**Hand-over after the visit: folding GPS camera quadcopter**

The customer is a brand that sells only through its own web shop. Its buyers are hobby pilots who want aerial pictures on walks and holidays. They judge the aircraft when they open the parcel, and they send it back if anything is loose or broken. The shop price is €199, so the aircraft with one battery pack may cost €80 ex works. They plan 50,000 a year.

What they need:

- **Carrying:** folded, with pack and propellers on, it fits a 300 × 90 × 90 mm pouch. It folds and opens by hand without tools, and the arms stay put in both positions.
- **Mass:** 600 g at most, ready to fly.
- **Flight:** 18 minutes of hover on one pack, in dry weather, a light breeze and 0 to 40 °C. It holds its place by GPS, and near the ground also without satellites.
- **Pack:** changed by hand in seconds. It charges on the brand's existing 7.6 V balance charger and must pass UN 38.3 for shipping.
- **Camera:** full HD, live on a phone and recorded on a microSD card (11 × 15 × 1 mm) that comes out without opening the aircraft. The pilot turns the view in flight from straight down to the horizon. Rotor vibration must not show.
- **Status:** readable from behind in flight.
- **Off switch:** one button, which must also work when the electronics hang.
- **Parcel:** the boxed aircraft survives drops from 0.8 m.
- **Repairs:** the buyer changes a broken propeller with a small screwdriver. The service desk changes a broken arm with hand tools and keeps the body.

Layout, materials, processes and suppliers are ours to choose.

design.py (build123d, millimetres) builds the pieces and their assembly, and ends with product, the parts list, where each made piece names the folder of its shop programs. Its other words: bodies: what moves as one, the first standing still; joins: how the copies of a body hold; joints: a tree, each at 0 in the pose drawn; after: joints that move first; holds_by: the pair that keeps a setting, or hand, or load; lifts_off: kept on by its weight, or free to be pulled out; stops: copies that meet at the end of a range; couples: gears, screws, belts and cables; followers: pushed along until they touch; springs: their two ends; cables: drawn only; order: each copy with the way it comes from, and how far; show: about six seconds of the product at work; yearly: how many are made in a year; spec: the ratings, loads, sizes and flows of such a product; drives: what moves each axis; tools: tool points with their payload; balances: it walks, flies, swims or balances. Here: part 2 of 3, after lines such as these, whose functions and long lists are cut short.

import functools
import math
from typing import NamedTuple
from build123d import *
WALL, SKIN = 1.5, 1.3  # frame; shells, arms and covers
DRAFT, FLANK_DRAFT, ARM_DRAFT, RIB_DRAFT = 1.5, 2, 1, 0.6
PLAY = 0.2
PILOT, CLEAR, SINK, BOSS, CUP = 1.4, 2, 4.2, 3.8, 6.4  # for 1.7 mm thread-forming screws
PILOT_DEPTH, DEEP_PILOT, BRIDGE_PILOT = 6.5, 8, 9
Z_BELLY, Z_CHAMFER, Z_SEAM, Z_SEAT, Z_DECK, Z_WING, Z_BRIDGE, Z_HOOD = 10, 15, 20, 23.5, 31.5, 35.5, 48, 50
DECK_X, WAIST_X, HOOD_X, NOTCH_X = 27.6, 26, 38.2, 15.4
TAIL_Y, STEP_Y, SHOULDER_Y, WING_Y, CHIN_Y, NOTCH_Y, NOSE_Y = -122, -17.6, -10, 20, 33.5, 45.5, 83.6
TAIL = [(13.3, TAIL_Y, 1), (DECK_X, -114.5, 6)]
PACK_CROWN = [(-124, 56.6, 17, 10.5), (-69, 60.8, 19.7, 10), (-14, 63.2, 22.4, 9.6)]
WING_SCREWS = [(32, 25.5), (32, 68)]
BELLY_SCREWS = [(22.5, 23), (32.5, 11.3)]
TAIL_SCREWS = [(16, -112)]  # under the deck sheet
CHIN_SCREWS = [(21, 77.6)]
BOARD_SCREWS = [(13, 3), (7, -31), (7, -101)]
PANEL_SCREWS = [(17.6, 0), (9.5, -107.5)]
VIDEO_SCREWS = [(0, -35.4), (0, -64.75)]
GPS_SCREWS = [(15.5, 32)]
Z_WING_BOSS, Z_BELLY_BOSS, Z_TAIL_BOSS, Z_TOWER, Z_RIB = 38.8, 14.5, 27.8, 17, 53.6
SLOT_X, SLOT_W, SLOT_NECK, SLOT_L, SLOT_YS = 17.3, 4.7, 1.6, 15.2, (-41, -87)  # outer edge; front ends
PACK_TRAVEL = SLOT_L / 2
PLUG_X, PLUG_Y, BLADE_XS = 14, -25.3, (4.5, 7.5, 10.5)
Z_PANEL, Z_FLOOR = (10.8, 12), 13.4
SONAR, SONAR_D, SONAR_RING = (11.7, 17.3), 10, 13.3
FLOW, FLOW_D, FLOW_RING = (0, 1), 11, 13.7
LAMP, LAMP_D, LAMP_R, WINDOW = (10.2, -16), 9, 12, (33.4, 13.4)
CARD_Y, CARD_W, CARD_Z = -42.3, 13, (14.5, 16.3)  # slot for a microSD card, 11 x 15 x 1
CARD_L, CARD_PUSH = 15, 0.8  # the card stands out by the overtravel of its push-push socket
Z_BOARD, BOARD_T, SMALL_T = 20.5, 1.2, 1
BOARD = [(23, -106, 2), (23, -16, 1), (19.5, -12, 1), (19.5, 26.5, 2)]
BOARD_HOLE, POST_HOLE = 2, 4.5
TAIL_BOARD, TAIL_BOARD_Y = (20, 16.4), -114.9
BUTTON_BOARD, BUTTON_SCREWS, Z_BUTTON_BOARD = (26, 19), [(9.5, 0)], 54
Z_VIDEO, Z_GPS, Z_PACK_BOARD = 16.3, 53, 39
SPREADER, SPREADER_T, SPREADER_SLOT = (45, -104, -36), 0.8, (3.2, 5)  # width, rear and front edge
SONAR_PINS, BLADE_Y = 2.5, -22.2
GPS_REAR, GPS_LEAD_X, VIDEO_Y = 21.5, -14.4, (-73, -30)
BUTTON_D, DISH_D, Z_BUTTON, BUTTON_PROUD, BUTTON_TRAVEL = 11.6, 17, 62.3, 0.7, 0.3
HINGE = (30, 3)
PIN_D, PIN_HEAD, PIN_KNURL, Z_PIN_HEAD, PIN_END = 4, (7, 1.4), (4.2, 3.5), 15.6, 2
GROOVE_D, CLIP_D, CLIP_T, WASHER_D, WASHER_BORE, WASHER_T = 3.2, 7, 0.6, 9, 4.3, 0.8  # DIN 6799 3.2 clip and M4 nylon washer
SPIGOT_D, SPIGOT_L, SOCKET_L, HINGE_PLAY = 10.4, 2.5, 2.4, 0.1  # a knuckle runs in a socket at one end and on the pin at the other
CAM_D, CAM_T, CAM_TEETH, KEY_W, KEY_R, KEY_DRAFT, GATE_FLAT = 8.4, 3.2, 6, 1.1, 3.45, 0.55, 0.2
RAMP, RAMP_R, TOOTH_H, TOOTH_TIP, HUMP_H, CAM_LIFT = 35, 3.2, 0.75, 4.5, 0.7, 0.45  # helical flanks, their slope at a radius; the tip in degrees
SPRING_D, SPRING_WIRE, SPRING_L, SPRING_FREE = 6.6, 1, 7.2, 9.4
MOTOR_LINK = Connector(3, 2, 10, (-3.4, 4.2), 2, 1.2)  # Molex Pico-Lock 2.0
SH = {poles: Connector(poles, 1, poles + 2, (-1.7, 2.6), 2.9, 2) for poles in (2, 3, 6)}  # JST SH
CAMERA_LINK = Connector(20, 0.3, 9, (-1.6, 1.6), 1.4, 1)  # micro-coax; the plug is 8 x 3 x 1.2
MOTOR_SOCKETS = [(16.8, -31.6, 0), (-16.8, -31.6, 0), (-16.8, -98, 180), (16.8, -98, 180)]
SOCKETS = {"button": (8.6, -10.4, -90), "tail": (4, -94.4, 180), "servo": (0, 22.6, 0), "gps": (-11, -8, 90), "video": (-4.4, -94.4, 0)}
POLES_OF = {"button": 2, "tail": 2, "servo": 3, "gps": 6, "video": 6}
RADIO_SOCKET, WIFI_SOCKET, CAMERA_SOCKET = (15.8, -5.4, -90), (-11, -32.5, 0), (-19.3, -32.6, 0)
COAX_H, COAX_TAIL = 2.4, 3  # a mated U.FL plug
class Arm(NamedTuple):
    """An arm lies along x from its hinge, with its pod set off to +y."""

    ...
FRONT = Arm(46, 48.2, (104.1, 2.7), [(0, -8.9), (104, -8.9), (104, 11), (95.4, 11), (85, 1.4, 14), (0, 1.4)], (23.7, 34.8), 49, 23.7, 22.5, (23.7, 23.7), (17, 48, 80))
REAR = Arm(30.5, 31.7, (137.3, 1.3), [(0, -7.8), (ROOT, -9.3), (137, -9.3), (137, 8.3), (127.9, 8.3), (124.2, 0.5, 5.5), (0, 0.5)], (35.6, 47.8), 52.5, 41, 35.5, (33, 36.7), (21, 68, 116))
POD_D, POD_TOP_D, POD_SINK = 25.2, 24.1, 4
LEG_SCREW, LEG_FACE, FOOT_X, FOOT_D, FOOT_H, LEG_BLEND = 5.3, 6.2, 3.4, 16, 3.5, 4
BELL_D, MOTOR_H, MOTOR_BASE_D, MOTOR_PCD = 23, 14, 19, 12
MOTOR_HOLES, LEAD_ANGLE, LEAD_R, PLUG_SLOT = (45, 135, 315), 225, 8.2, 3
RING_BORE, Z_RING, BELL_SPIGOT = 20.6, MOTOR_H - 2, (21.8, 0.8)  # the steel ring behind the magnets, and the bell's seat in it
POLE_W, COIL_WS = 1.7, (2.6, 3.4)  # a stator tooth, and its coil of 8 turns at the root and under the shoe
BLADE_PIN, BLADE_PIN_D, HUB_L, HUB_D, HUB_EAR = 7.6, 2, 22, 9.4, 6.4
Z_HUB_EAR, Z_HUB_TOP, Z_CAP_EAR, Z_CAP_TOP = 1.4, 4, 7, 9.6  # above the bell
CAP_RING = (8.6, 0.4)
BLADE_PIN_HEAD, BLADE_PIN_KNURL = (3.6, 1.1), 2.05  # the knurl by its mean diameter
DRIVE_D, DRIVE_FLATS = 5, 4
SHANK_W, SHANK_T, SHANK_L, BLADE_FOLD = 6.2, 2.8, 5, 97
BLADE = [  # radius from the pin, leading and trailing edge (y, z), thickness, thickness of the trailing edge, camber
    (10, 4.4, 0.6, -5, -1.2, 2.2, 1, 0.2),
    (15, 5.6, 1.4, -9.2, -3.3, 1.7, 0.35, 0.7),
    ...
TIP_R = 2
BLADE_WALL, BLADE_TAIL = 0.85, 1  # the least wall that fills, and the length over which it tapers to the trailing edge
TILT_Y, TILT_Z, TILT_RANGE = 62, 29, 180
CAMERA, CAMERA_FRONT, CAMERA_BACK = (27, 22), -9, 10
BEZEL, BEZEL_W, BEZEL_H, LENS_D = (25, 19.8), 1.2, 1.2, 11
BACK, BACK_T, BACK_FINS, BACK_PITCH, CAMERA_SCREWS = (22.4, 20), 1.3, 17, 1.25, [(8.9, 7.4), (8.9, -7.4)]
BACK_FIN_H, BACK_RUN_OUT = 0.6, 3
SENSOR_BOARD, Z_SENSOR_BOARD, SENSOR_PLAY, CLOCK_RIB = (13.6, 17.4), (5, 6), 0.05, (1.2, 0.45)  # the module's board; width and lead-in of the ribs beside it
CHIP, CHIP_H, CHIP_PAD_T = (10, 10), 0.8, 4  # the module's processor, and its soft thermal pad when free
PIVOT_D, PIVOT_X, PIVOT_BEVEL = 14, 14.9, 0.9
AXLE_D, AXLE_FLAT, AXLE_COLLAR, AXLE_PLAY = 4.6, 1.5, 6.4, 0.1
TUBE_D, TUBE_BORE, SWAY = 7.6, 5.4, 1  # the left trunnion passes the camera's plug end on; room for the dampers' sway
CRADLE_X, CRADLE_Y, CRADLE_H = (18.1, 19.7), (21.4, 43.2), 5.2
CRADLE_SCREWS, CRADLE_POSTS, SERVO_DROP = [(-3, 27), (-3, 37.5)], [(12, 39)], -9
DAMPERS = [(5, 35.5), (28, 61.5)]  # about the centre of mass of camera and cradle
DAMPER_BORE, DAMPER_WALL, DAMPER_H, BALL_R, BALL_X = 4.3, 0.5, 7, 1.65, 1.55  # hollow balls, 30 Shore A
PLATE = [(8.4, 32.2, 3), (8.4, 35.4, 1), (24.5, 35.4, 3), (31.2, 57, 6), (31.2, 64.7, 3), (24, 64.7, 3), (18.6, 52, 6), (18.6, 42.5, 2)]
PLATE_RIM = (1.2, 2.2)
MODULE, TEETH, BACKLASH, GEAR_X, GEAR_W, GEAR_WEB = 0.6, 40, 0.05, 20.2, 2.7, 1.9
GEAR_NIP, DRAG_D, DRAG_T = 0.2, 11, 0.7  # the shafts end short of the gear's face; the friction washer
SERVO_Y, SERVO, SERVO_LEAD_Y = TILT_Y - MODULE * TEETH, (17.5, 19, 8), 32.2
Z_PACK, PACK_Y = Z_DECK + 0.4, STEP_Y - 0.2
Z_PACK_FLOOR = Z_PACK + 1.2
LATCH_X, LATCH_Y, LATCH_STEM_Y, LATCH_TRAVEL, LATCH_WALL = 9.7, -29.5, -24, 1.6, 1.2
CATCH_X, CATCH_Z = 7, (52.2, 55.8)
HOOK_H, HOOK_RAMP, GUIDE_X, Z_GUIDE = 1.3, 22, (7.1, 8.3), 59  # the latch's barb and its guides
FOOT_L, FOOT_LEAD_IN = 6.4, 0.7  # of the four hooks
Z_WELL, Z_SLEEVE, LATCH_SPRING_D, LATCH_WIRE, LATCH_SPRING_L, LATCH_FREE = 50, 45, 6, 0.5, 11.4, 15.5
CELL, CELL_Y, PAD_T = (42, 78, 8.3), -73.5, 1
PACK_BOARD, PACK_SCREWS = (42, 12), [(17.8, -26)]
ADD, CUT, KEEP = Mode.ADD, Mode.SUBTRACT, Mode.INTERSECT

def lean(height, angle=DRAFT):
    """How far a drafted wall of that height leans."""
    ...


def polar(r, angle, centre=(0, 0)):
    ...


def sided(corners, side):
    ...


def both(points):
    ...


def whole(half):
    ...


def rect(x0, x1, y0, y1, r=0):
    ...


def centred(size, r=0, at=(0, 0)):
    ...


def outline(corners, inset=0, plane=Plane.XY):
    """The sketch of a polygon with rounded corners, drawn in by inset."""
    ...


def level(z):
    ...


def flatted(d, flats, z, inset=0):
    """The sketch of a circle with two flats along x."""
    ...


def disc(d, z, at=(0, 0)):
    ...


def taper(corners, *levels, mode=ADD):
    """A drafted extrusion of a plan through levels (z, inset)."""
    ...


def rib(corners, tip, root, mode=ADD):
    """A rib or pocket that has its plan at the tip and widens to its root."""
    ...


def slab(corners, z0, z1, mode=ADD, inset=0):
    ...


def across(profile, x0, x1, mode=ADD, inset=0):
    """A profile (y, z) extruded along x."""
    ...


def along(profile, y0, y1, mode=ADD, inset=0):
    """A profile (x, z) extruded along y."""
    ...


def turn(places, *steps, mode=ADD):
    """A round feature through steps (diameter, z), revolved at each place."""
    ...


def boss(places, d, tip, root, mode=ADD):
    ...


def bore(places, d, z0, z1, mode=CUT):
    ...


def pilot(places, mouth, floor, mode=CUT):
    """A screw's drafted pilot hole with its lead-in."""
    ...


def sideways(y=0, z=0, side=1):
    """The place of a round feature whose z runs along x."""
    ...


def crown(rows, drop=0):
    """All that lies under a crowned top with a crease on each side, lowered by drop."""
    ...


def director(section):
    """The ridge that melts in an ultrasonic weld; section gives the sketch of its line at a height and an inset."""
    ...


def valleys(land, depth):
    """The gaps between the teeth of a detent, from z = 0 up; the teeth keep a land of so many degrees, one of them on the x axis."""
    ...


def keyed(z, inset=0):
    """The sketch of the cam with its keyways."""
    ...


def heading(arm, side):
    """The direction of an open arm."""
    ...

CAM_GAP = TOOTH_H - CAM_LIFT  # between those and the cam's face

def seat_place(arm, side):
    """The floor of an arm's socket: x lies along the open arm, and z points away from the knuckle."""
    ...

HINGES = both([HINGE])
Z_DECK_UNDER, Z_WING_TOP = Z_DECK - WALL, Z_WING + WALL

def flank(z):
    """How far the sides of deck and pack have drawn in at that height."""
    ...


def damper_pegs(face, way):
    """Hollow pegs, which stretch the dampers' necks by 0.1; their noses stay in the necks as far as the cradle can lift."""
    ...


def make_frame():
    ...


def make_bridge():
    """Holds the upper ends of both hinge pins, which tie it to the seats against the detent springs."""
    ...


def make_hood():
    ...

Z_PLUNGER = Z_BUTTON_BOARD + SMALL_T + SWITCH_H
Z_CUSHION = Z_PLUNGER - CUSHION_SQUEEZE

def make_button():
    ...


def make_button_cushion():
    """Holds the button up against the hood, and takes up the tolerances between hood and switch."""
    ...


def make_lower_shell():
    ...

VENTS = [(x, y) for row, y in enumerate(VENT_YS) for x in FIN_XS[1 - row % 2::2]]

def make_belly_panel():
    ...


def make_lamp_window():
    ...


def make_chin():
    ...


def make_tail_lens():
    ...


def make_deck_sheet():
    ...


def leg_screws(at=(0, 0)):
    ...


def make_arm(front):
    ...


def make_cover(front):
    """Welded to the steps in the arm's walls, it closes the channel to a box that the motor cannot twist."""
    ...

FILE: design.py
def other_hand(piece):
    with BuildPart() as part:
        add(piece.mirror(Plane.XZ))
    return part.part


def make_front_right_arm():
    return make_arm(True)


def make_front_left_arm():
    return other_hand(make_arm(True))


def make_rear_left_arm():
    return make_arm(False)


def make_rear_right_arm():
    return other_hand(make_arm(False))


def make_front_right_cover():
    return make_cover(True)


def make_front_left_cover():
    return other_hand(make_cover(True))


def make_rear_left_cover():
    return make_cover(False)


def make_rear_right_cover():
    return other_hand(make_cover(False))


def leg_form(arm, inset=0):
    """A round cap that runs out into a D-shaped blade on its outer side."""
    rings = [(POD_D, arm.seam, 0), *([(POD_D - 0.4, arm.sole + 1.3, 0)] if arm is REAR else []), (FOOT_D, FOOT_H, FOOT_X)]
    with BuildPart() as part:
        loft([disc(d - 2 * inset, z, (x, 0)) for d, z, x in rings], ruled=True)
        along([(-20, 0), (LEG_FACE + lean(FOOT_H, 1), 0), (LEG_FACE - lean(arm.sole - FOOT_H, 1), arm.sole, LEG_BLEND), (-20, arm.sole)], -20, 20, CUT, -inset)
    return part.part


def leg_sinks(arm, mode):
    boss(leg_screws(), SINK - 0.2, arm.sole + WALL, arm.sole - 5, mode)


def make_leg(arm):
    with BuildPart() as part:
        add(leg_form(arm))
        add(leg_form(arm, SKIN), mode=CUT)
        with BuildPart():
            boss(leg_screws(), CUP - 0.2, arm.sole + 4, arm.sole - 4)
            along([(-20, 0), (LEG_FACE + lean(FOOT_H, 1), 0), (LEG_FACE - lean(arm.sole - FOOT_H, 1), arm.sole, LEG_BLEND), (-20, arm.sole)], -20, 20, CUT, -SKIN / 2)
        bore(leg_screws(), BOSS + PLAY, arm.sole + 3, arm.sole + 5)
        leg_sinks(arm, CUT)
        bore(leg_screws(), CLEAR, arm.sole, arm.sole + 4)
    return part.part


def make_front_leg():
    return make_leg(FRONT)


def make_rear_leg():
    return make_leg(REAR)


def make_foot():
    with BuildPart() as part:
        turn([(FOOT_X, 0)], (FOOT_D - 1.8, 0), (FOOT_D - 0.7, 0.6), (FOOT_D, FOOT_H))
        slab(rect(-10, LEG_FACE, -10, 10), 0, FOOT_H, CUT)
        with BuildPart():
            mouth = FOOT_D - 2 * SKIN  # the plug swells into the leg's widening bore
            turn([(FOOT_X, 0)], (mouth + 0.5, FOOT_H), (mouth + 0.8, FOOT_H + 4), (mouth - 0.8, FOOT_H + 5))
            slab(rect(-10, LEG_FACE + SKIN - 0.25, -10, 10), 0, 10, CUT)
    return part.part


# Hinges


PIN_SHANK = [(PIN_HEAD[0], Z_PIN_HEAD - PIN_HEAD[1]), (PIN_HEAD[0], Z_PIN_HEAD), (PIN_KNURL[0], Z_PIN_HEAD), (PIN_KNURL[0], Z_PIN_HEAD + PIN_KNURL[1]),
             (PIN_D, Z_PIN_HEAD + PIN_KNURL[1] + 0.3), (PIN_D, Z_RIB + PIN_END - 0.7), (PIN_D - 0.9, Z_RIB + PIN_END)]
PIN_GROOVE = (Z_RIB, Z_RIB + CLIP_T + 0.05)


def make_hinge_pin():
    with BuildPart() as part:
        turn([(0, 0)], *PIN_SHANK)
        bore([(0, 0)], PIN_D + 1, *PIN_GROOVE)
        bore([(0, 0)], GROOVE_D, *PIN_GROOVE, ADD)
    return part.part


def make_detent_cam():
    """Its face is z = 0. Teeth and keyways run in silicone grease."""
    with BuildPart() as part:
        loft([keyed(-CAM_T, 0.3), keyed(0.5 - CAM_T, lean(CAM_T - 0.5, KEY_DRAFT)), keyed(0), keyed(TOOTH_H)], ruled=True)
        with Locations(Pos(0, 0, TOOTH_H) * Rot(180, 0, 0)):
            add(valleys(TOOTH_TIP, TOOTH_H), mode=CUT)
        bore([(0, 0)], PIN_D + PLAY, -CAM_T, TOOTH_H)
        flat = CAM_D / 2 - GATE_FLAT  # keeps the gate's scar off the sliding face
        along([(flat - lean(CAM_T, KEY_DRAFT), -CAM_T), (CAM_D, -CAM_T), (CAM_D, TOOTH_H), (flat, TOOTH_H), (flat, 0)], -2, 2, CUT)
    return part.part


def coil(d, wire, length):
    with BuildPart() as part:
        bore([(0, 0)], d, 0, length, ADD)
        bore([(0, 0)], d - 2 * wire, 0, length)
    return part.part


def make_detent_spring():
    return coil(SPRING_D, SPRING_WIRE, SPRING_L)


def make_latch_spring():
    return coil(LATCH_SPRING_D, LATCH_WIRE, LATCH_SPRING_L)


# Propellers: z = 0 is the top of the bell

BLADE_PINS = both([(BLADE_PIN, 0)])


def hub_plate(z0, z1):
    """Two ears on a round centre."""
    x, y = HUB_L / 2, HUB_EAR / 2
    with BuildPart(mode=Mode.PRIVATE) as plate:
        slab(whole([(x - 1.6, -y, 1), (x, -y + 1.8, 1), (x, y - 1.8, 1), (x - 1.6, y, 1)]), z0, z1)
        bore([(0, 0)], HUB_D, z0, z1, ADD)
        fillet([e for e in plate.edges().filter_by(Axis.Z) if abs(abs(e.center().Y) - y) < 0.01 and abs(e.center().X) < HUB_D / 2], 4)
    add(plate.part)


def make_hub():
    with BuildPart() as part:
        hub_plate(Z_HUB_EAR, Z_HUB_TOP)
        bore([(0, 0)], HUB_D - 0.6, 0, Z_HUB_EAR, ADD)
        loft([flatted(DRIVE_D, DRIVE_FLATS, 0, -0.11), flatted(DRIVE_D, DRIVE_FLATS, Z_HUB_TOP, -0.06)], ruled=True, mode=CUT)
        turn(BLADE_PINS, (BLADE_PIN_D + 0.6, Z_HUB_EAR), (BLADE_PIN_D + 0.03, Z_HUB_EAR + 0.3), (BLADE_PIN_D + 0.03, Z_HUB_TOP), mode=CUT)
    return part.part


def make_hub_cap():
    with BuildPart() as part:
        bore([(0, 0)], HUB_D - 0.2, Z_HUB_TOP, Z_CAP_EAR, ADD)
        for side in (1, -1):  # the blade's shank stops on these faces
            for fold in (BLADE_FOLD, -BLADE_FOLD):
                pin = (BLADE_PIN, 0)
                edge = polar(SHANK_W / 2, fold + math.copysign(90, fold), pin)
                slab(sided([pin, edge, polar(8, fold, edge), polar(8, fold, pin)], side), Z_HUB_TOP, Z_CAP_EAR, CUT)
        bore(BLADE_PINS, SHANK_W + 0.4, Z_HUB_TOP, Z_CAP_EAR)
        hub_plate(Z_CAP_EAR, Z_CAP_TOP)
        turn([(0, 0)], (CAP_RING[0], Z_CAP_TOP), (CAP_RING[0] - 0.5, Z_CAP_TOP + CAP_RING[1]))
        bore([(0, 0)], 5.8, Z_CAP_EAR + 0.4, Z_CAP_TOP + CAP_RING[1])
        bore([(0, 0)], 2.8, Z_HUB_TOP, Z_CAP_TOP)
        bore(BLADE_PINS, BLADE_PIN_D + 0.05, Z_CAP_EAR, Z_CAP_TOP)
    return part.part


BLADE_PIN_SHANK = [(BLADE_PIN_HEAD[0], Z_HUB_EAR - BLADE_PIN_HEAD[1]), (BLADE_PIN_HEAD[0], Z_HUB_EAR), (BLADE_PIN_KNURL, Z_HUB_EAR), (BLADE_PIN_KNURL, Z_HUB_TOP - 0.4),
                   (BLADE_PIN_D, Z_HUB_TOP - 0.2), (BLADE_PIN_D, Z_CAP_TOP - 0.5), (BLADE_PIN_D - 0.6, Z_CAP_TOP - 0.2)]


def make_blade_pin():
    """Pressed into the hub from below, up to its head, which the bell then traps; the cap carries its other end."""
    with BuildPart() as part:
        turn([(0, 0)], *BLADE_PIN_SHANK)
    return part.part


BLADE_ROWS = [(SHANK_L, SHANK_W / 2, 0, -SHANK_W / 2, 0, SHANK_T, SHANK_T, 0), *BLADE]
CHORD = [(0, 0), (0.05, 0.5), (0.15, 0.85), (0.35, 1), (0.7, 0.68), (1, 0)]  # share of the chord, fullness


def aerofoil(row, side):
    """Points of the back (1), the camber line (0) or the face (-1) of a blade section, from the leading edge; the last two bound its tail."""
    x, y0, z0, y1, z1, thick, edge, camber = row
    wall, body = max(edge, BLADE_WALL), 1 - BLADE_TAIL / (y0 - y1)
    stations = [*((body * f, wall + (thick - wall) * full) for f, full in CHORD), (1, edge)]
    return [Vector(x, y0 + (y1 - y0) * f, z0 + (z1 - z0) * f + 4 * camber * f * (1 - f) + side * t / 2) for f, t in stations]


def blade_sections(section):
    """The root and the span of a blade, each as evenly spaced sections."""
    widest = 3
    return [[section(row) for row in rows] for rows in (BLADE_ROWS[:widest + 1], BLADE_ROWS[widest:])]


def blade_section(row):
    """A round nose, the back, a tapered tail and the face."""
    nose, back, face = aerofoil(row, 0)[0], aerofoil(row, 1)[1:], aerofoil(row, -1)[:0:-1]
    shares, tail = [f for f, _ in CHORD[1:]], [*back[-2:], *face[:2]]
    return Face(Wire([Edge.make_spline(back[:-1], parameters=shares), *(Edge.make_line(a, b) for a, b in zip(tail, tail[1:])),
                      Edge.make_spline(face[1:], parameters=[1 - f for f in shares[::-1]]), Edge.make_spline([face[-1], nose, back[0]], parameters=[0, 1, 2])]))


@functools.cache
def make_blade_a():
    """The blade that turns anticlockwise, seen from above."""
    with BuildPart() as part:
        for sections in blade_sections(blade_section):
            loft(sections)
        tip, lead, _, trail = BLADE[-1][:4]
        slab([(0, -16), (tip - 12, -16), (tip - 3, trail - 0.6), (tip - 0.1, trail + 0.3, TIP_R), (tip - 0.1, lead - 0.3, TIP_R), (tip - 3, lead + 0.6), (tip - 12, 16), (0, 16)], -10, 10, KEEP)
        with BuildSketch(level(-SHANK_T / 2)):
            Circle(SHANK_W / 2)
            Rectangle(SHANK_L, SHANK_W, align=(Align.MIN, Align.CENTER))
            Circle((BLADE_PIN_D + HINGE_PLAY) / 2, mode=CUT)
        extrude(amount=SHANK_T)
    return part.part


def make_blade_b():
    return other_hand(make_blade_a())


# Camera: the origin is on the tilt axis, and the lens looks along -z


def barrel(size, r):
    """A rectangle whose short sides bulge."""
    x, y = size[0] / 2, size[1] / 2
    return whole([(x - 1.4, -y, r), (x + 0.2, 0, 2 * y), (x - 1.4, y, r)])


def camera_form(inset=0):
    with BuildPart() as part:
        plan = barrel(CAMERA, 4.6)
        loft([outline(plan, inset + 0.7, level(CAMERA_FRONT + inset)), outline(plan, inset, level(0))], ruled=True)
        taper(plan, (0, inset), (CAMERA_BACK - 2, inset + 0.3), (CAMERA_BACK, inset + 0.9))
    return part.part


def camera_room(mode):
    rib(barrel((CAMERA[0] - 5, CAMERA[1] - 4), 3), CAMERA_FRONT + SKIN, CAMERA_BACK + 1, mode)


AXLE_END = GEAR_X + GEAR_WEB - GEAR_NIP


def axle_bores(side, mode):
    """The lead's way through the left trunnion, the gear screw's in the right one."""
    if side < 0:
        boss([sideways(side=-1)], TUBE_BORE, CAMERA[0] / 2 - 3, GEAR_X + 1, mode)
    else:
        pilot([sideways()], AXLE_END, CAMERA[0] / 2 - 1, mode)


def make_camera_housing():
    with BuildPart() as part:
        add(camera_form())
        pivot = [(PIVOT_D, CAMERA[0] / 2 - 3), (PIVOT_D, PIVOT_X - PIVOT_BEVEL), (PIVOT_D - 2 * PIVOT_BEVEL, PIVOT_X)]
        turn([sideways()], *pivot, (AXLE_COLLAR, PIVOT_X), (AXLE_COLLAR, CRADLE_X[0]), (AXLE_D, CRADLE_X[0]), (AXLE_D, AXLE_END - 0.3), (AXLE_D - 0.5, AXLE_END))
        turn([sideways(side=-1)], *pivot, (TUBE_D, PIVOT_X), (TUBE_D, GEAR_X))
        slab(rect(GEAR_X, GEAR_X + 3, -3, 3), AXLE_FLAT, 4, CUT)
        camera_room(CUT)
        bore([(0, 0)], LENS_D + 0.2, CAMERA_FRONT, CAMERA_FRONT + SKIN)
        with BuildPart():
            boss(both(CAMERA_SCREWS), BOSS - 0.4, CAMERA_BACK, CAMERA_FRONT + 1)
            add(camera_form(0.3), mode=KEEP)
        (width, lead_in), floor, top = CLOCK_RIB, CAMERA_FRONT + SKIN, Z_SENSOR_BOARD[1]
        for side in (1, -1):  # ribs on the bosses hold the module's board square, and so the horizon level
            for x, y in CAMERA_SCREWS:
                plan = sided(rect(SENSOR_BOARD[0] / 2 + SENSOR_PLAY, x - PILOT / 2, y - width / 2, y + width / 2), side)
                taper(plan, (floor, -lean(top - floor, RIB_DRAFT)), (top, 0), (top + 2, lead_in))
        pilot(both(CAMERA_SCREWS), CAMERA_BACK, CAMERA_BACK - DEEP_PILOT)
        for side in (1, -1):
            axle_bores(side, CUT)
    return part.part


def make_camera_back():
    with BuildPart() as part:
        top = CAMERA_BACK + BACK_T
        slab(centred(BACK, 1.5), CAMERA_BACK, top)
        for k in range(BACK_FINS):
            taper(centred((BACK_PITCH - 0.2, BACK[1] - 0.6), 0, (BACK_PITCH * (k - (BACK_FINS - 1) / 2), 0)), (top, 0), (top + BACK_FIN_H, 0.35))
        for side in (1, -1):  # the fins run out toward both ends
            across(sided([(BACK[1] / 2, top + 0.1), (BACK[1] / 2, top + BACK_FIN_H + 0.1), (BACK[1] / 2 - BACK_RUN_OUT, top + BACK_FIN_H + 0.1)], side), -BACK[0], BACK[0], CUT)
        bore(both(CAMERA_SCREWS), 3.6, top, top + 1)
        bore(both(CAMERA_SCREWS), CLEAR, CAMERA_BACK, top)
    return part.part


def make_camera_bezel():
    with BuildPart() as part:
        plan = barrel(BEZEL, 3.8)
        taper(plan, (CAMERA_FRONT - BEZEL_H, 0.25), (CAMERA_FRONT, 0))
        slab(plan, CAMERA_FRONT - BEZEL_H, CAMERA_FRONT, CUT, BEZEL_W)
    return part.part


def axle_section(z, grow=0):
    """The sketch of the D-shaped end of the trunnion and of the servo's shaft."""
    r, flat = AXLE_D / 2 + grow, AXLE_FLAT + grow
    y = math.sqrt(r * r - flat * flat)
    return Face(Wire([Edge.make_three_point_arc((-flat, -y, z), (r, 0, z), (-flat, y, z)), Edge.make_line((-flat, y, z), (-flat, -y, z))]))


def gear_teeth():
    """The sketch of an involute spur gear, 20 degrees."""
    pitch = MODULE * TEETH / 2
    base = pitch * math.cos(math.radians(20))
    involute = lambda r: math.tan(math.acos(base / r)) - math.acos(base / r)
    half = lambda r: math.degrees((math.pi * MODULE / 2 - BACKLASH) / (2 * pitch) + involute(pitch) - involute(max(r, base)))
    radii, edges = (pitch - 1.25 * MODULE, pitch, pitch + MODULE), []
    for k in range(TEETH):
        a = 360 * k / TEETH
        up, down = [polar(r, a - half(r)) for r in radii], [polar(r, a + half(r)) for r in radii[::-1]]
        edges += [Edge.make_three_point_arc(*up), Edge.make_line(up[-1], down[0]), Edge.make_three_point_arc(*down), Edge.make_line(down[-1], polar(radii[0], a + 360 / TEETH - half(radii[0])))]
    return Face(Wire(edges))


def make_tilt_gear():
    with BuildPart() as part:
        extrude(gear_teeth(), GEAR_W, dir=(0, 0, 1))
        bore([(0, 0)], CUP + PLAY, GEAR_WEB, GEAR_W)
        extrude(axle_section(0, -0.02), GEAR_WEB, dir=(0, 0, 1), mode=CUT)  # snug; the collar screw clamps the web on the flat's shoulder
    return part.part


def make_friction_washer():
    """Soft foam, 15 to 30 kPa at 25% squeeze. Between gear and cradle, it keeps the camera still within the gears' backlash."""
    with BuildPart() as part:
        bore([(0, 0)], DRAG_D, 0, DRAG_T, ADD)
        bore([(0, 0)], AXLE_D + PLAY, 0, DRAG_T)
    return part.part


SERVO_X = (CRADLE_X[0] - 0.1 - SERVO[0], CRADLE_X[0] - 0.1)
SERVO_PLAN = rect(*SERVO_X, SERVO_Y + SERVO[2] / 2 - SERVO[1], SERVO_Y + SERVO[2] / 2)


def cradle_half(way):
    """The upper (1) or lower (-1) half: a box for the servo and two arms for the trunnions, split in the plane of both axes."""
    (inner, outer), (rear, front), top = CRADLE_X, CRADLE_Y, TILT_Z + way * CRADLE_H
    plan = whole([(outer, rear, 1), (outer, TILT_Y + DRAG_D / 2, 0.5), (inner, TILT_Y + DRAG_D / 2, 0.5), (inner, front, 0.3)])
    taper(plan, (TILT_Z, 0), (top, lean(CRADLE_H, RIB_DRAFT)))
    cradle_rooms(way, CUT)
    boss(CRADLE_SCREWS, CUP - 0.4 if way < 0 else BOSS, TILT_Z, top - way * 0.5)
    for x, y in CRADLE_SCREWS:
        rib(rect(x, SERVO_X[0] - 0.4, y - 1.6, y + 1.6), TILT_Z, top - way * 0.5)


def cradle_rooms(way, mode):
    floor = TILT_Z + way * SERVO[2] / 2
    taper(SERVO_PLAN, (floor, -0.05), (TILT_Z - way, -0.11), mode=mode)
    rib(rect(-CRADLE_X[0] + 0.1, SERVO_X[0] - 1.3, SERVO_PLAN[0][1], SERVO_PLAN[2][1], 0.5), floor, TILT_Z - way, mode)
    for side, d in ((1, AXLE_D), (-1, TUBE_D)):
        bore([sideways(TILT_Y, TILT_Z, side)], d + AXLE_PLAY, PIVOT_X, 25, mode)
    bore([sideways(SERVO_Y, TILT_Z)], AXLE_D + 0.6, SERVO_X[1] - 1, 25, mode)
    bore([sideways(SERVO_LEAD_Y, TILT_Z)], 3, SERVO_X[0] - 2, SERVO_X[0] + 1, mode)


Z_PLATE = Z_WING_TOP + DAMPER_H

def make_upper_cradle():
    with BuildPart() as part:
        cradle_half(1)
        pilot(CRADLE_SCREWS, TILT_Z, TILT_Z + CRADLE_H)
        boss(both(CRADLE_POSTS), BOSS, Z_PLATE, TILT_Z + CRADLE_H - 0.5)
        pilot(both(CRADLE_POSTS), Z_PLATE, Z_PLATE - DEEP_PILOT)
    return part.part


def cradle_sinks(mode):
    boss(CRADLE_SCREWS, SINK - 0.6, TILT_Z - WALL, TILT_Z - CRADLE_H - 1, mode)


def make_lower_cradle():
    with BuildPart() as part:
        cradle_half(-1)
        cradle_sinks(CUT)
        bore(CRADLE_SCREWS, CLEAR, TILT_Z - CRADLE_H, TILT_Z)
        slab(centred((4.4, 7), 1, (SERVO_DROP, SERVO_LEAD_Y)), TILT_Z - CRADLE_H, TILT_Z, CUT)  # passes the servo's plug
    return part.part


def make_damper():
    """A hollow ball between two necks."""
    with BuildPart() as part:
        with BuildSketch(Plane.XZ):
            for wall, mode in ((DAMPER_WALL, ADD), (0, CUT)):
                with Locations((BALL_X, DAMPER_H / 2)):
                    Circle(BALL_R + wall, mode=mode)
                Rectangle(DAMPER_BORE + 2 * wall, DAMPER_H, align=(Align.CENTER, Align.MIN), mode=mode)
            Rectangle(DAMPER_H, DAMPER_H, align=(Align.MAX, Align.MIN), mode=CUT)
        revolve(axis=Axis.Z)
    return part.part


def make_damper_plate():
    """Stands on the dampers; the cradle hangs from it by two posts through the nose floor."""
    (rim, height), top = PLATE_RIM, Z_PLATE + WALL
    with BuildPart() as part:
        taper(whole(PLATE), (Z_PLATE, 0), (top + height, lean(WALL + height, ARM_DRAFT)))
        taper(whole(PLATE), (top, rim + lean(height, ARM_DRAFT)), (top + height, rim), mode=CUT)
        damper_pegs(Z_PLATE, -1)
        bore(both(CRADLE_POSTS), CLEAR, Z_PLATE, top)
    return part.part


Z_SONAR = (Z_BELLY + 0.2, Z_BELLY + 7.2)


def make_sonar_sleeve():
    with BuildPart() as part:
        bore([(0, 0)], SONAR_D + 2.4, Z_PANEL[1], Z_BOARD, ADD)
        turn([(0, 0)], (SONAR_D, Z_PANEL[1]), (SONAR_D, Z_SONAR[1]), (SONAR_D - 2.4, Z_SONAR[1]), (SONAR_D - 2.4, Z_BOARD), mode=CUT)
    return part.part


# Pack


def pack_section(z, inset=0):
    """The pack's plan follows the deck's flanks, and its front stands nearly upright."""
    return outline(whole([*TAIL, (DECK_X, PACK_Y + flank(z) - lean(z - Z_PACK, RIB_DRAFT), 1.5 + flank(Z_PACK))]), flank(z) + inset, level(z))


def pack_form(inset=0):
    with BuildPart() as part:
        loft([pack_section(Z_PACK_FLOOR, inset), pack_section(66, inset)], ruled=True)
        add(crown(PACK_CROWN, inset), mode=KEEP)
        taper(rect(-LATCH_X - 0.15, LATCH_X + 0.15, LATCH_Y - 0.15, 0, 0.5), (Z_WELL - inset, -inset), (66, -inset - lean(66 - Z_WELL, RIB_DRAFT)), mode=CUT)
    return part.part


def socket_notch(mode):
    rib(rect(-PLUG_X - PLAY, PLUG_X + PLAY, PLUG_Y - 1.2, 20), Z_PACK_BOARD + 0.1, Z_PACK - 1, mode)


def make_pack_cover():
    with BuildPart() as part:
        add(pack_form())
        add(pack_form(SKIN), mode=CUT)
        socket_notch(CUT)
        boss([(0, LATCH_STEM_Y)], CUP + 0.2, Z_SLEEVE, Z_WELL - 0.5)
        turn([(0, LATCH_STEM_Y)], (BOSS + 0.25, Z_SLEEVE), (BOSS + 0.25 + 2 * lean(Z_WELL - Z_SLEEVE, RIB_DRAFT), Z_WELL), mode=CUT)
        for side in (1, -1):  # two blades inside the latch keep it from cocking
            taper(sided(rect(*GUIDE_X, LATCH_Y + LATCH_WALL + 0.1, PACK_Y - 0.3 - LATCH_WALL - 0.1), side), (Z_WELL, 0), (Z_GUIDE - 0.5, lean(Z_GUIDE - Z_WELL, RIB_DRAFT)), (Z_GUIDE, 0.35))
    return part.part


HOOK_X, Z_HOOK = (SLOT_X - SLOT_W + 0.3, SLOT_X - SLOT_NECK + PLAY, SLOT_X - PLAY), Z_DECK_UNDER - 0.15  # toe, web and heel; top of the foot


def hook_windows(floor, mode):
    """The openings over the feet of the hooks."""
    for side in (1, -1):
        for y in SLOT_YS:
            slab(sided(rect(HOOK_X[0] - 0.3, HOOK_X[1], y - PACK_TRAVEL - 0.3, y - PACK_TRAVEL + FOOT_L + 0.3), side), floor, Z_PACK_FLOOR, mode)


def make_pack_base():
    with BuildPart() as part:
        extrude(pack_section(Z_PACK), Z_PACK_FLOOR - Z_PACK, dir=(0, 0, 1))
        extrude(pack_section(Z_PACK_FLOOR, SKIN + 0.15), 1.5, dir=(0, 0, 1))
        extrude(pack_section(Z_PACK_FLOOR, SKIN + 1.15), 1.5, dir=(0, 0, 1), mode=CUT)
        add(director(lambda z, inset: Pos(0, 0, z) * pack_section(Z_PACK_FLOOR, SKIN / 2 + inset)))
        socket_notch(CUT)
        hook_windows(Z_PACK, CUT)
        toe, web, heel = HOOK_X
        for side in (1, -1):
            for y in SLOT_YS:
                ends, sole = (y - PACK_TRAVEL, y - PACK_TRAVEL + FOOT_L), Z_HOOK - 1.2
                taper(sided(rect(toe, heel, *ends), side), (sole, FOOT_LEAD_IN), (sole + FOOT_LEAD_IN, 0), (Z_HOOK, 0))
                slab(sided(rect(web, heel, *ends), side), Z_HOOK, Z_PACK + 0.5)
                slab(sided(rect(CELL[0] / 2 + 0.3, CELL[0] / 2 + 1.4, y - 12, y), side), Z_PACK_FLOOR, Z_PACK_FLOOR + 3)  # locates the cells
        boss(both(PACK_SCREWS), BOSS, Z_PACK_BOARD, Z_PACK_FLOOR)
        pilot(both(PACK_SCREWS), Z_PACK_BOARD, Z_PACK_FLOOR)
    return part.part


LATCH_PLAN = rect(-LATCH_X, LATCH_X, LATCH_Y, PACK_Y - 0.3, 0.5)


def make_latch():
    with BuildPart() as part:
        low, front = Z_WELL + LATCH_TRAVEL, PACK_Y - 0.3
        taper(LATCH_PLAN, (low, 0), (66, lean(66 - low, RIB_DRAFT)))
        add(crown(PACK_CROWN), mode=KEEP)
        taper(LATCH_PLAN, (low, LATCH_WALL), (Z_WELL + LATCH_SPRING_L, LATCH_WALL + lean(LATCH_SPRING_L, RIB_DRAFT)), mode=CUT)
        boss([(0, LATCH_STEM_Y)], BOSS, Z_SLEEVE, Z_WELL + LATCH_SPRING_L)
        pilot([(0, LATCH_STEM_Y)], Z_SLEEVE, Z_SLEEVE + DEEP_PILOT)
        top, hook = CATCH_Z[1] - PLAY, STEP_Y + 2.35
        nose = hook + 0.4 + (HOOK_H + 0.3) / math.tan(math.radians(HOOK_RAMP))
        across([(front - 0.6, top - 1.4), (nose, top - 1.4), (nose, top - 0.3), (hook + 0.4, top + HOOK_H), (hook, top + HOOK_H), (hook, top), (front - 0.6, top)], -CATCH_X + 0.5, CATCH_X - 0.5)
    return part.part


def make_cell_pad():
    with BuildPart() as part:
        slab(centred((CELL[0] - 2, CELL[1] - 4), 3), 0, PAD_T)
    return part.part


# Boards


def board(plan, thickness, holes=()):
    with BuildPart() as part:
        slab(plan, 0, thickness)
        if holes:
            bore(holes, BOARD_HOLE, 0, thickness)
    return part.part


def make_main_board():
    with BuildPart() as part:
        add(board(whole(BOARD), BOARD_T, both(BOARD_SCREWS)))
        bore(VIDEO_SCREWS, POST_HOLE, 0, BOARD_T)
    return part.part


def make_button_board():
    return board(centred(BUTTON_BOARD, 1.5), SMALL_T, both(BUTTON_SCREWS))


def make_tail_board():
    return board(centred(TAIL_BOARD, 0.5), SMALL_T)


def make_pack_board():
    return board(centred(PACK_BOARD, 1), SMALL_T, both([(PACK_SCREWS[0][0], 0)]))


def make_heat_spreader():
    """Lies on the belly's floor and gives it the video module's heat; the rear vents stay open."""
    width, rear, front = SPREADER
    with BuildPart() as part:
        with BuildSketch():
            add(outline(rect(-width / 2, width / 2, rear, front, 3)))
            with Locations(*((x, y) for x, y in VENTS if y < VIDEO_Y[0])):
                RectangleRounded(*SPREADER_SLOT, 1, mode=CUT)
        extrude(amount=SPREADER_T)
    return part.part


# Bought parts


def cross_recess(top, width, depth):
    for angle in (0, 90):
        with Locations(Rot(0, 0, angle)):
            add(Solid.extrude(outline([(-width / 2, top + 0.1), (-width / 6, top - depth), (width / 6, top - depth), (width / 2, top + 0.1)], 0, Plane.XZ.offset(width / 10)), (0, width / 5, 0)), mode=CUT)


def screw(d, length, head, height, point, washer=0):
    with BuildPart() as part:
        collar = [(washer, 0), (washer, 0.4), (head, 0.4)] if washer else [(head, 0)]
        turn([(0, 0)], (point[0], -length), (d, point[1] - length), (d, 0), *collar, (head, 0.55 * height), (0.68 * head, height))
        cross_recess(height, 0.58 * head, 0.6 * height)
    return part.part


def make_shell_screw():
    return screw(1.7, 7, 3.2, 1.4, (0.3, 1.36))


def make_bridge_screw():
    return screw(1.7, 10, 3.2, 1.4, (0.3, 1.36))


def make_short_screw():
    return screw(1.7, 5, 3.2, 1.4, (0.3, 1.36))


def make_collar_screw():
    return screw(1.7, 4.5, 3.2, 1.4, (1, 0.6), washer=6)


def make_motor_screw():
    return screw(2, 4, 4, 1.6, (1.5, 0.24))


def make_propeller_screw():
    return screw(2.5, 8, 5, 2.1, (1.9, 0.3))


def make_hinge_clip():
    with BuildPart() as part:
        bore([(0, 0)], CLIP_D, 0, CLIP_T, ADD)
        bore([(0, 0)], GROOVE_D, 0, CLIP_T)
        slab(rect(0, CLIP_D, -1.35, 1.35), 0, CLIP_T, CUT)
    return part.part


def make_hinge_washer():
    with BuildPart() as part:
        bore([(0, 0)], WASHER_D, 0, WASHER_T, ADD)
        bore([(0, 0)], WASHER_BORE, 0, WASHER_T)
    return part.part


MOTOR_TAPS = [polar(MOTOR_PCD / 2, a) for a in MOTOR_HOLES]
BEARING_ZS, POLES, MAGNETS = (1.2, 8.9), 12, 14


def make_motor_base():
    with BuildPart() as part:
        turn([(0, 0)], (MOTOR_BASE_D, 0), (MOTOR_BASE_D, 2), (MOTOR_BASE_D - 2, 3), (9, 3), (9, 5.3), (7.6, 5.3), (7.6, 11.4))
        turn([(0, 0)], (6, 0), (6, 3.7), (5, 3.7), (5, 8.9), (6, 8.9), (6, 11.4), mode=CUT)
        bore(MOTOR_TAPS, 2, 0, 3)
        bore([polar(LEAD_R, LEAD_ANGLE)], 3.8, 0, 3)
    return part.part


def make_motor_bearing():
    with BuildPart() as part:
        bore([(0, 0)], 6, 0, 2.5, ADD)
        bore([(0, 0)], 3, 0, 2.5)
    return part.part


def make_motor_stator():
    with BuildPart() as part:
        with BuildSketch(level(5.3)):
            Circle(9)
            Circle(8.2, mode=CUT)
            with PolarLocations(8.6, POLES, 180 / POLES):
                Rectangle(2, 1.1, mode=CUT)
            with PolarLocations(6.5, POLES):
                Rectangle(4, POLE_W)
            Circle(5)
            Circle(3.8, mode=CUT)
        extrude(amount=6)
    return part.part


def make_motor_winding():
    with BuildPart() as part:
        with BuildPart(mode=Mode.PRIVATE) as coil:
            loft([outline(centred((width, 8), 1, (0, 8.3)), 0, Plane.YZ.offset(r)) for width, r in zip(COIL_WS, (5.2, 8))], ruled=True)
            across(centred((POLE_W, 6), 0, (0, 8.3)), 5.2, 8, CUT)
        with PolarLocations(0, POLES):
            add(coil.part)
        with BuildPart():
            bore([(0, 0)], 11.4, 11.5, 12.1, ADD)
            bore([(0, 0)], 9, 11.5, 12.1)
    return part.part


def make_motor_ring():
    """The bell's skirt, which closes the magnets' flux."""
    with BuildPart() as part:
        turn([(0, 0)], (BELL_D, POD_SINK + 0.3), (BELL_D, Z_RING - 0.2), (BELL_D - 0.4, Z_RING))
        bore([(0, 0)], RING_BORE, 0, Z_RING)
        bore([(0, 0)], BELL_SPIGOT[0], Z_RING - BELL_SPIGOT[1], Z_RING)
    return part.part


def make_motor_bell():
    with BuildPart() as part:
        spigot, length = BELL_SPIGOT
        turn([(0, 0)], (spigot, Z_RING - length), (spigot, Z_RING), (BELL_D - 0.4, Z_RING), (BELL_D - 0.4, MOTOR_H - 0.7), (BELL_D - 1.8, MOTOR_H))
        bore([(0, 0)], RING_BORE, 0, MOTOR_H - 1.3)
        with BuildSketch(level(MOTOR_H)):
            for k in range(3):
                SlotArc(Edge.make_three_point_arc(*(polar(7, 120 * k + a) for a in (10, 30, 50))), 2.8)
        extrude(amount=-2, mode=CUT)
        turn([(0, 0)], (4.2, 0.7), (4.2, 1.2), (3, 1.2), (3, 11.4), (4.4, 11.4), (4.4, MOTOR_H - 1))
        extrude(flatted(DRIVE_D, DRIVE_FLATS, MOTOR_H), Z_HUB_TOP - PLAY, dir=(0, 0, 1))
        bore([(0, 0)], 2.5, MOTOR_H - 1.6, MOTOR_H + Z_HUB_TOP)
    return part.part


def make_motor_magnets():
    with BuildPart() as part:
        with BuildSketch(level(5)):
            Circle(RING_BORE / 2)
            Circle(9.25, mode=CUT)
            with PolarLocations(9.25, MAGNETS):
                Rectangle(1.6, 0.9, mode=CUT)
        extrude(amount=6.6)
    return part.part


def make_servo():
    with BuildPart() as part:
        slab(SERVO_PLAN, TILT_Z - SERVO[2] / 2, TILT_Z + SERVO[2] / 2)
        bore([sideways(SERVO_Y, TILT_Z)], AXLE_D, SERVO_X[1] - 3, SERVO_X[1])
    return part.part


def make_servo_shaft():
    with BuildPart() as part:
        bore([(0, 0)], AXLE_D, SERVO_X[1] - 3, GEAR_X, ADD)
        extrude(axle_section(GEAR_X), AXLE_END - GEAR_X, dir=(0, 0, 1))
        bore([(0, 0)], PILOT, SERVO_X[1] - 2, AXLE_END)
    return part.part


def make_camera_module():
    with BuildPart() as part:
        front = CAMERA_FRONT + SKIN
        turn([(0, 0)], (LENS_D, CAMERA_FRONT + 0.2), (LENS_D, front))
        turn([(0, 0)], (7.5, CAMERA_FRONT + 0.2), (4, CAMERA_FRONT + 1), mode=CUT)
        slab(centred((13, 13), 1), front, Z_SENSOR_BOARD[0])
        slab(centred(SENSOR_BOARD, 0.5), *Z_SENSOR_BOARD)
        slab(centred(CHIP), Z_SENSOR_BOARD[1], Z_SENSOR_BOARD[1] + CHIP_H)
    return part.part


def make_camera_pad():
    """Comes on the module. The camera's back squeezes it, and so presses the module on its seat."""
    with BuildPart() as part:
        low = Z_SENSOR_BOARD[1] + CHIP_H
        slab(centred(CHIP), low, low + CHIP_PAD_T)
    return part.part


def make_camera_glass():
    with BuildPart() as part:
        slab(barrel(BEZEL, 3.8), CAMERA_FRONT - 0.8, CAMERA_FRONT, inset=BEZEL_W + 0.05)
    return part.part


def make_sonar():
    with BuildPart() as part:
        bore([(0, 0)], SONAR_D, *Z_SONAR, ADD)
        turn([(0, 0)], (SONAR_D - 1.8, Z_SONAR[0]), (SONAR_D - 1.8, Z_SONAR[0] + 1), (1.5, Z_SONAR[0] + 2.6), mode=CUT)
        turn([(0, SONAR_PINS), (0, -SONAR_PINS)], (0.7, Z_SONAR[1]), (0.7, Z_BOARD - 0.6), (1.6, Z_BOARD))  # pins end in their solder fillets
    return part.part


def make_flow_camera():
    with BuildPart() as part:
        turn([(0, 0)], (FLOW_D - 0.4, Z_BELLY + 0.6), (FLOW_D - 0.4, Z_BOARD - 4))
        turn([(0, 0)], (5, Z_BELLY + 0.6), (2.4, Z_BELLY + 1.6), mode=CUT)
        slab(centred((12, 12), 0.5), Z_BOARD - 4, Z_BOARD)
    return part.part


def make_belly_lamp():
    with BuildPart() as part:
        slab(centred((5, 5)), Z_BOARD - 1.6, Z_BOARD)
        turn([(0, 0)], (4.2, Z_BOARD - 1.6), (3.6, Z_BOARD - 2.6), (1.8, Z_BOARD - 3.4))
    return part.part


CONTACTS = both([(x, 0) for x in BLADE_XS])


def make_battery_plug():
    with BuildPart() as part:
        slab(rect(-PLUG_X, PLUG_X, PLUG_Y, STEP_Y - PLAY, 0.5), Z_BOARD + BOARD_T, Z_DECK - 0.3)
    return part.part


def make_contact_blade():
    with BuildPart() as part:
        across([(PLUG_Y + 1.3, Z_DECK - 0.3), (STEP_Y - 0.8, Z_DECK - 0.3), (STEP_Y - 0.8, 37), (PLUG_Y + 1.3, 37, 1.5)], -0.4, 0.4)
    return part.part


def make_battery_socket():
    with BuildPart() as part:
        slab(rect(-PLUG_X, PLUG_X, PLUG_Y - 1, PACK_Y - PLAY), Z_PACK + 0.1, Z_PACK_BOARD)
        for x, _ in CONTACTS:
            mouth = PACK_Y - PLAY
            slab([(x - 0.4, PLUG_Y + 0.8), (x + 0.4, PLUG_Y + 0.8), (x + 0.4, mouth - 1.2), (x + 1.2, mouth), (x - 1.2, mouth), (x - 0.4, mouth - 1.2)], Z_PACK, 37.4, CUT)
    return part.part


def make_cell():
    with BuildPart() as part:
        along(rect(-CELL[0] / 2, CELL[0] / 2, 0, CELL[2], 2), -CELL[1] / 2, CELL[1] / 2)
    return part.part


def make_switch():
    with BuildPart() as part:
        slab(centred((6, 6), 0.4), Z_BUTTON_BOARD + SMALL_T, Z_PLUNGER - 0.7)
        bore([(0, 0)], 3, Z_PLUNGER - 1.4 - BUTTON_TRAVEL, Z_PLUNGER)
    return part.part


def make_switch_plunger():
    with BuildPart() as part:
        bore([(0, 0)], 3, Z_PLUNGER - 1.4, Z_PLUNGER, ADD)
    return part.part


def make_gps_module():
    with BuildPart() as part:
        x, y = GPS_SCREWS[0]
        slab(centred((2 * x + 6, 2 * (y - GPS_REAR)), 1.5, (0, y)), Z_GPS, Z_GPS + SMALL_T)
        slab(centred((18, 18), 1, (0, y)), Z_GPS + SMALL_T, Z_GPS + SMALL_T + 4)
        slab(centred((16, 13), 0, (0, y + 2)), Z_GPS - 2.2, Z_GPS)
        slab(centred((SH[6].width, 4.2), 0, (GPS_LEAD_X, GPS_REAR + 2.1)), Z_GPS + SMALL_T, Z_GPS + SMALL_T + SH[6].height)
        bore(both(GPS_SCREWS), BOARD_HOLE, Z_GPS, Z_GPS + SMALL_T)
    return part.part


def make_video_module():
    with BuildPart() as part:
        (rear, front), top, card = VIDEO_Y, Z_VIDEO + SMALL_T, CARD_L - DECK_X - CARD_PUSH
        slab(rect(-24.6, 20, rear, front, 1.5), Z_VIDEO, top)
        slab(rect(-10, 10, -61, -43), top, top + 1.4)
        slab(centred((SH[6].width, 4.2), 0, (SOCKETS["video"][0], rear + 2.1)), top, top + SH[6].height)
        slab(rect(-7, 9, -61, -45), Z_FLOOR + SPREADER_T, Z_VIDEO)  # the processor with its soft thermal pad
        slab(rect(-25.1, -10, CARD_Y - 7, CARD_Y + 7), Z_VIDEO - 1.5, Z_VIDEO)
        slab(rect(-25.1, card, CARD_Y - 5.6, CARD_Y + 5.6), Z_VIDEO - 1.35, Z_VIDEO - 0.25, CUT)
        with Locations(mount(CAMERA_SOCKET, Z_VIDEO)):
            add(socket(CAMERA_LINK))
        with Locations(mount(WIFI_SOCKET, Z_VIDEO)):
            add(make_coax_socket())
        bore(VIDEO_SCREWS, BOARD_HOLE, Z_VIDEO, top)
    return part.part


def mount(spot, z=Z_BOARD):
    """The place of a socket under a board."""
    return Pos(*spot[:2], z) * Rot(0, 0, spot[2])


def plug_nose(link, mode):
    slab(rect(0.6 - link.width / 2, link.width / 2 - 0.6, link.ends[0] + 1.2, link.ends[1]), 0.3 - link.height, -0.3, mode)


def socket(link):
    with BuildPart(mode=Mode.PRIVATE) as part:
        slab(rect(-link.width / 2, link.width / 2, *link.ends), -link.height, 0)
        plug_nose(link, CUT)
    return part.part


def plug(link):
    with BuildPart() as part:
        slab(rect(0.5 - link.width / 2, link.width / 2 - 0.5, link.ends[1], link.ends[1] + link.grip), 0.1 - link.height, -0.1)
        plug_nose(link, ADD)
    return part.part


def make_motor_socket():
    return socket(MOTOR_LINK)


def make_motor_plug():
    return plug(MOTOR_LINK)


def make_two_pole_socket():
    return socket(SH[2])


def make_two_pole_plug():
    return plug(SH[2])


def make_three_pole_socket():
    return socket(SH[3])


def make_three_pole_plug():
    return plug(SH[3])


def make_six_pole_socket():
    return socket(SH[6])


def make_six_pole_plug():
    return plug(SH[6])


def make_camera_plug():
    return plug(CAMERA_LINK)


def make_coax_socket():
    with BuildPart(mode=Mode.PRIVATE) as part:
        slab(centred((2.6, 2.6)), -0.35, 0)
        bore([(0, 0)], 2, -1.25, 0, ADD)
    return part.part


def make_coax_plug():
    with BuildPart() as part:
        bore([(0, 0)], 2.7, -COAX_H, -0.35, ADD)
        slab(rect(-0.7, 0.7, 0, COAX_TAIL), -COAX_H, 1.2 - COAX_H)
        bore([(0, 0)], 2, -1.25, 0)
    return part.part


def make_antenna():
    with BuildPart() as part:
        slab(centred((7, 28), 1), 0, 0.8)
    return part.part


# Places


class Corner(NamedTuple):
    """One of the four arms, with the angle of its hub and the folds of its two blades."""

    name: str
    arm: Arm
    side: int
    hub: float
    folds: tuple

    @property
    def hand(self):
        """1 for the arms as drawn, whose rotors turn anticlockwise; -1 for their mirror images."""
        return self.side if self.arm is FRONT else -self.side

    @property
    def hinge(self):
        return Pos(self.side * HINGE[0], HINGE[1]) * Rot(0, 0, heading(self.arm, self.side))

    @property
    def pod(self):
        return self.hinge * Pos(self.arm.pod[0], self.hand * self.arm.pod[1])

    @property
    def motor(self):
        return self.pod * Pos(0, 0, self.arm.seat) * Rot(0, 0, 45 * (self.hand - 1))

    @property
    def rotor(self):
        return Pos(self.motor.position) * Rot(0, 0, self.hub)

    @property
    def propeller(self):
        return self.rotor * Pos(0, 0, MOTOR_H)

    @property
    def cam(self):
        return seat_place(self.arm, self.side) * Pos(0, 0, -CAM_GAP)

    def blade(self, k):
        return self.propeller * Rot(0, 0, 180 * k) * Pos(BLADE_PIN, 0, (Z_HUB_TOP + Z_CAP_EAR) / 2) * Rot(0, 0, self.folds[k])


FLIP = Rot(180, 0, 0)
CORNERS = [Corner("front right", FRONT, 1, -20, (-72, 94)), Corner("front left", FRONT, -1, 73, (-94, 20)), Corner("rear left", REAR, -1, 14, (91, 76)), Corner("rear right", REAR, 1, 50, (-93, 48))]
TILT = Pos(0, TILT_Y, TILT_Z)
SERVO_AXIS = sideways(SERVO_Y, TILT_Z) * Rot(0, 0, 180 / TEETH)
PAD_ZS = [Z_PACK_FLOOR + k * (PAD_T + CELL[2]) for k in range(2)]
ANTENNAS = both([(30.5, 43.2)])
MOTOR_MOUNTS = [mount(spot) for spot in MOTOR_SOCKETS]
SH_MOUNTS = {poles: [mount(spot) for name, spot in SOCKETS.items() if POLES_OF[name] == poles] for poles in SH}


def down(places, z):
    return [Pos(*p, z) for p in places]


def up(places, z):
    return [Pos(*p, z) * FLIP for p in places]


SHELL_SCREWS = {
    "legs": [c.pod * place for c in CORNERS for place in up(leg_screws(), c.arm.sole + WALL)],
    "plate": down(both(CRADLE_POSTS), Z_PLATE + WALL),
    "chin": down(both(CHIN_SCREWS), Z_WING_TOP),
    "board": up(both(BOARD_SCREWS), Z_BOARD),
    "belly": up(both(BELLY_SCREWS), Z_BELLY_BOSS - WALL),
    "tail": down(both(TAIL_SCREWS), Z_TAIL_BOSS + WALL),
    "hood": up(both(WING_SCREWS), Z_WING_BOSS - WALL),
}
SHORT_SCREWS = {
    "button board": down(both(BUTTON_SCREWS), Z_BUTTON_BOARD + SMALL_T),
    "cradle": up(CRADLE_SCREWS, TILT_Z - WALL),
    "panel": down(both(PANEL_SCREWS), Z_TOWER + SKIN),
    "video": up(VIDEO_SCREWS, Z_VIDEO),
    "gps": down(both(GPS_SCREWS), Z_GPS + SMALL_T),
    "camera": [TILT * place for place in down(both(CAMERA_SCREWS), CAMERA_BACK + BACK_T)],
    "pack": down(both(PACK_SCREWS), Z_PACK_BOARD + SMALL_T),
}
COLLAR_SCREWS = {
    "camera gear": [sideways(TILT_Y, TILT_Z) * Pos(0, 0, GEAR_X + GEAR_WEB)],
    "servo gear": [SERVO_AXIS * Pos(0, 0, GEAR_X + GEAR_WEB)],
    "latch": up([(0, LATCH_STEM_Y)], Z_SLEEVE),
}


def copies(piece, places):
    return [place * piece for place in places]


def all_of(groups):
    return [place for places in groups.values() for place in places]


if __name__ == "__main__":
    assembly = Compound(children=[
        Pos() * make_frame(),  # Frame-1
        Pos() * make_hood(),  # Hood-1
        Pos() * make_lower_shell(),  # Lower shell-1
        Pos() * make_chin(),  # Chin-1
        Pos() * make_bridge(),  # Hinge bridge-1
        Pos() * make_belly_panel(),  # Belly panel-1
        Pos() * make_lamp_window(),  # Lamp window-1
        Pos() * make_tail_lens(),  # Tail lens-1
        Pos() * make_deck_sheet(),  # Deck sheet-1
        Pos() * make_button(),  # Button-1
        Pos(0, 0, Z_CUSHION) * make_button_cushion(),  # Button cushion-1
        CORNERS[0].hinge * make_front_right_arm(),  # Front right arm-1
        CORNERS[1].hinge * make_front_left_arm(),  # Front left arm-1
        CORNERS[2].hinge * make_rear_left_arm(),  # Rear left arm-1
        CORNERS[3].hinge * make_rear_right_arm(),  # Rear right arm-1
        CORNERS[0].hinge * make_front_right_cover(),  # Front right cover-1
        CORNERS[1].hinge * make_front_left_cover(),  # Front left cover-1
        CORNERS[2].hinge * make_rear_left_cover(),  # Rear left cover-1
        CORNERS[3].hinge * make_rear_right_cover(),  # Rear right cover-1
        *copies(make_front_leg(), [c.pod for c in CORNERS[:2]]),  # Front leg
        *copies(make_rear_leg(), [c.pod for c in CORNERS[2:]]),  # Rear leg
        *copies(make_foot(), [c.pod for c in CORNERS]),  # Foot
        *copies(make_hinge_pin(), down(HINGES, 0)),  # Hinge pin
        *copies(make_hinge_washer(), down(HINGES, FRONT.knuckle[1])),  # Hinge washer
        *copies(make_hinge_clip(), [place * Rot(0, 0, -90) for place in down(HINGES, Z_RIB)]),  # Hinge clip
        *copies(make_detent_cam(), [c.cam for c in CORNERS]),  # Detent cam
        *copies(make_detent_spring(), [c.cam * Pos(0, 0, -CAM_T - SPRING_L) for c in CORNERS]),  # Detent spring
        *copies(make_motor_base(), [c.motor for c in CORNERS]),  # Motor base
        *copies(make_motor_stator(), [c.motor for c in CORNERS]),  # Motor stator
        *copies(make_motor_winding(), [c.motor for c in CORNERS]),  # Motor winding
        *copies(make_motor_bearing(), [c.motor * Pos(0, 0, z) for c in CORNERS for z in BEARING_ZS]),  # Motor bearing
        *copies(make_motor_bell(), [c.rotor for c in CORNERS]),  # Motor bell
        *copies(make_motor_ring(), [c.rotor for c in CORNERS]),  # Motor ring
        *copies(make_motor_magnets(), [c.rotor for c in CORNERS]),  # Motor magnets
        *copies(make_motor_screw(), [c.motor * place for c in CORNERS for place in up(MOTOR_TAPS, -WALL)]),  # Motor screw
        *copies(make_hub(), [c.propeller for c in CORNERS]),  # Hub
        *copies(make_hub_cap(), [c.propeller for c in CORNERS]),  # Hub cap
        *copies(make_blade_pin(), [c.propeller * place for c in CORNERS for place in down(BLADE_PINS, 0)]),  # Blade pin
        *copies(make_blade_a(), [c.blade(k) for c in CORNERS[::2] for k in range(2)]),  # Blade A
        *copies(make_blade_b(), [c.blade(k) for c in CORNERS[1::2] for k in range(2)]),  # Blade B
        *copies(make_propeller_screw(), [c.propeller * Pos(0, 0, Z_CAP_EAR + 0.4) for c in CORNERS]),  # Propeller screw

        TILT * make_camera_housing(),  # Camera housing-1
        TILT * make_camera_back(),  # Camera back-1
        TILT * make_camera_bezel(),  # Camera bezel-1
        TILT * make_camera_glass(),  # Camera glass-1
        TILT * make_camera_module(),  # Camera module-1
        TILT * make_camera_pad(),  # Camera pad-1
        Pos() * make_upper_cradle(),  # Upper cradle-1
        Pos() * make_lower_cradle(),  # Lower cradle-1
        Pos() * make_servo(),  # Servo-1
        SERVO_AXIS * make_servo_shaft(),  # Servo shaft-1
        *copies(make_tilt_gear(), [axis * Pos(0, 0, GEAR_X) for axis in (sideways(TILT_Y, TILT_Z), SERVO_AXIS)]),  # Tilt gear
        sideways(TILT_Y, TILT_Z) * Pos(0, 0, GEAR_X - DRAG_T) * make_friction_washer(),  # Friction washer-1
        *copies(make_damper(), down(both(DAMPERS), Z_WING_TOP)),  # Damper
        Pos() * make_damper_plate(),  # Damper plate-1
        Pos(0, 0, Z_BOARD) * make_main_board(),  # Main board-1
        Pos(0, 0, Z_BUTTON_BOARD) * make_button_board(),  # Button board-1
        Pos(0, TAIL_BOARD_Y, Z_FLOOR + TAIL_BOARD[1] / 2) * Rot(90, 0, 0) * make_tail_board(),  # Tail board-1
        Pos() * make_switch(),  # Switch-1
        Pos() * make_switch_plunger(),  # Switch plunger-1
        Pos() * make_battery_plug(),  # Battery plug-1
        *copies(make_contact_blade(), down(CONTACTS, 0)),  # Contact blade
        *copies(make_sonar(), down(both([SONAR]), 0)),  # Sonar
        *copies(make_sonar_sleeve(), down(both([SONAR]), 0)),  # Sonar sleeve
        Pos(*FLOW) * make_flow_camera(),  # Flow camera-1
        *copies(make_belly_lamp(), down(both([LAMP]), 0)),  # Belly lamp
        Pos() * make_gps_module(),  # GPS module-1
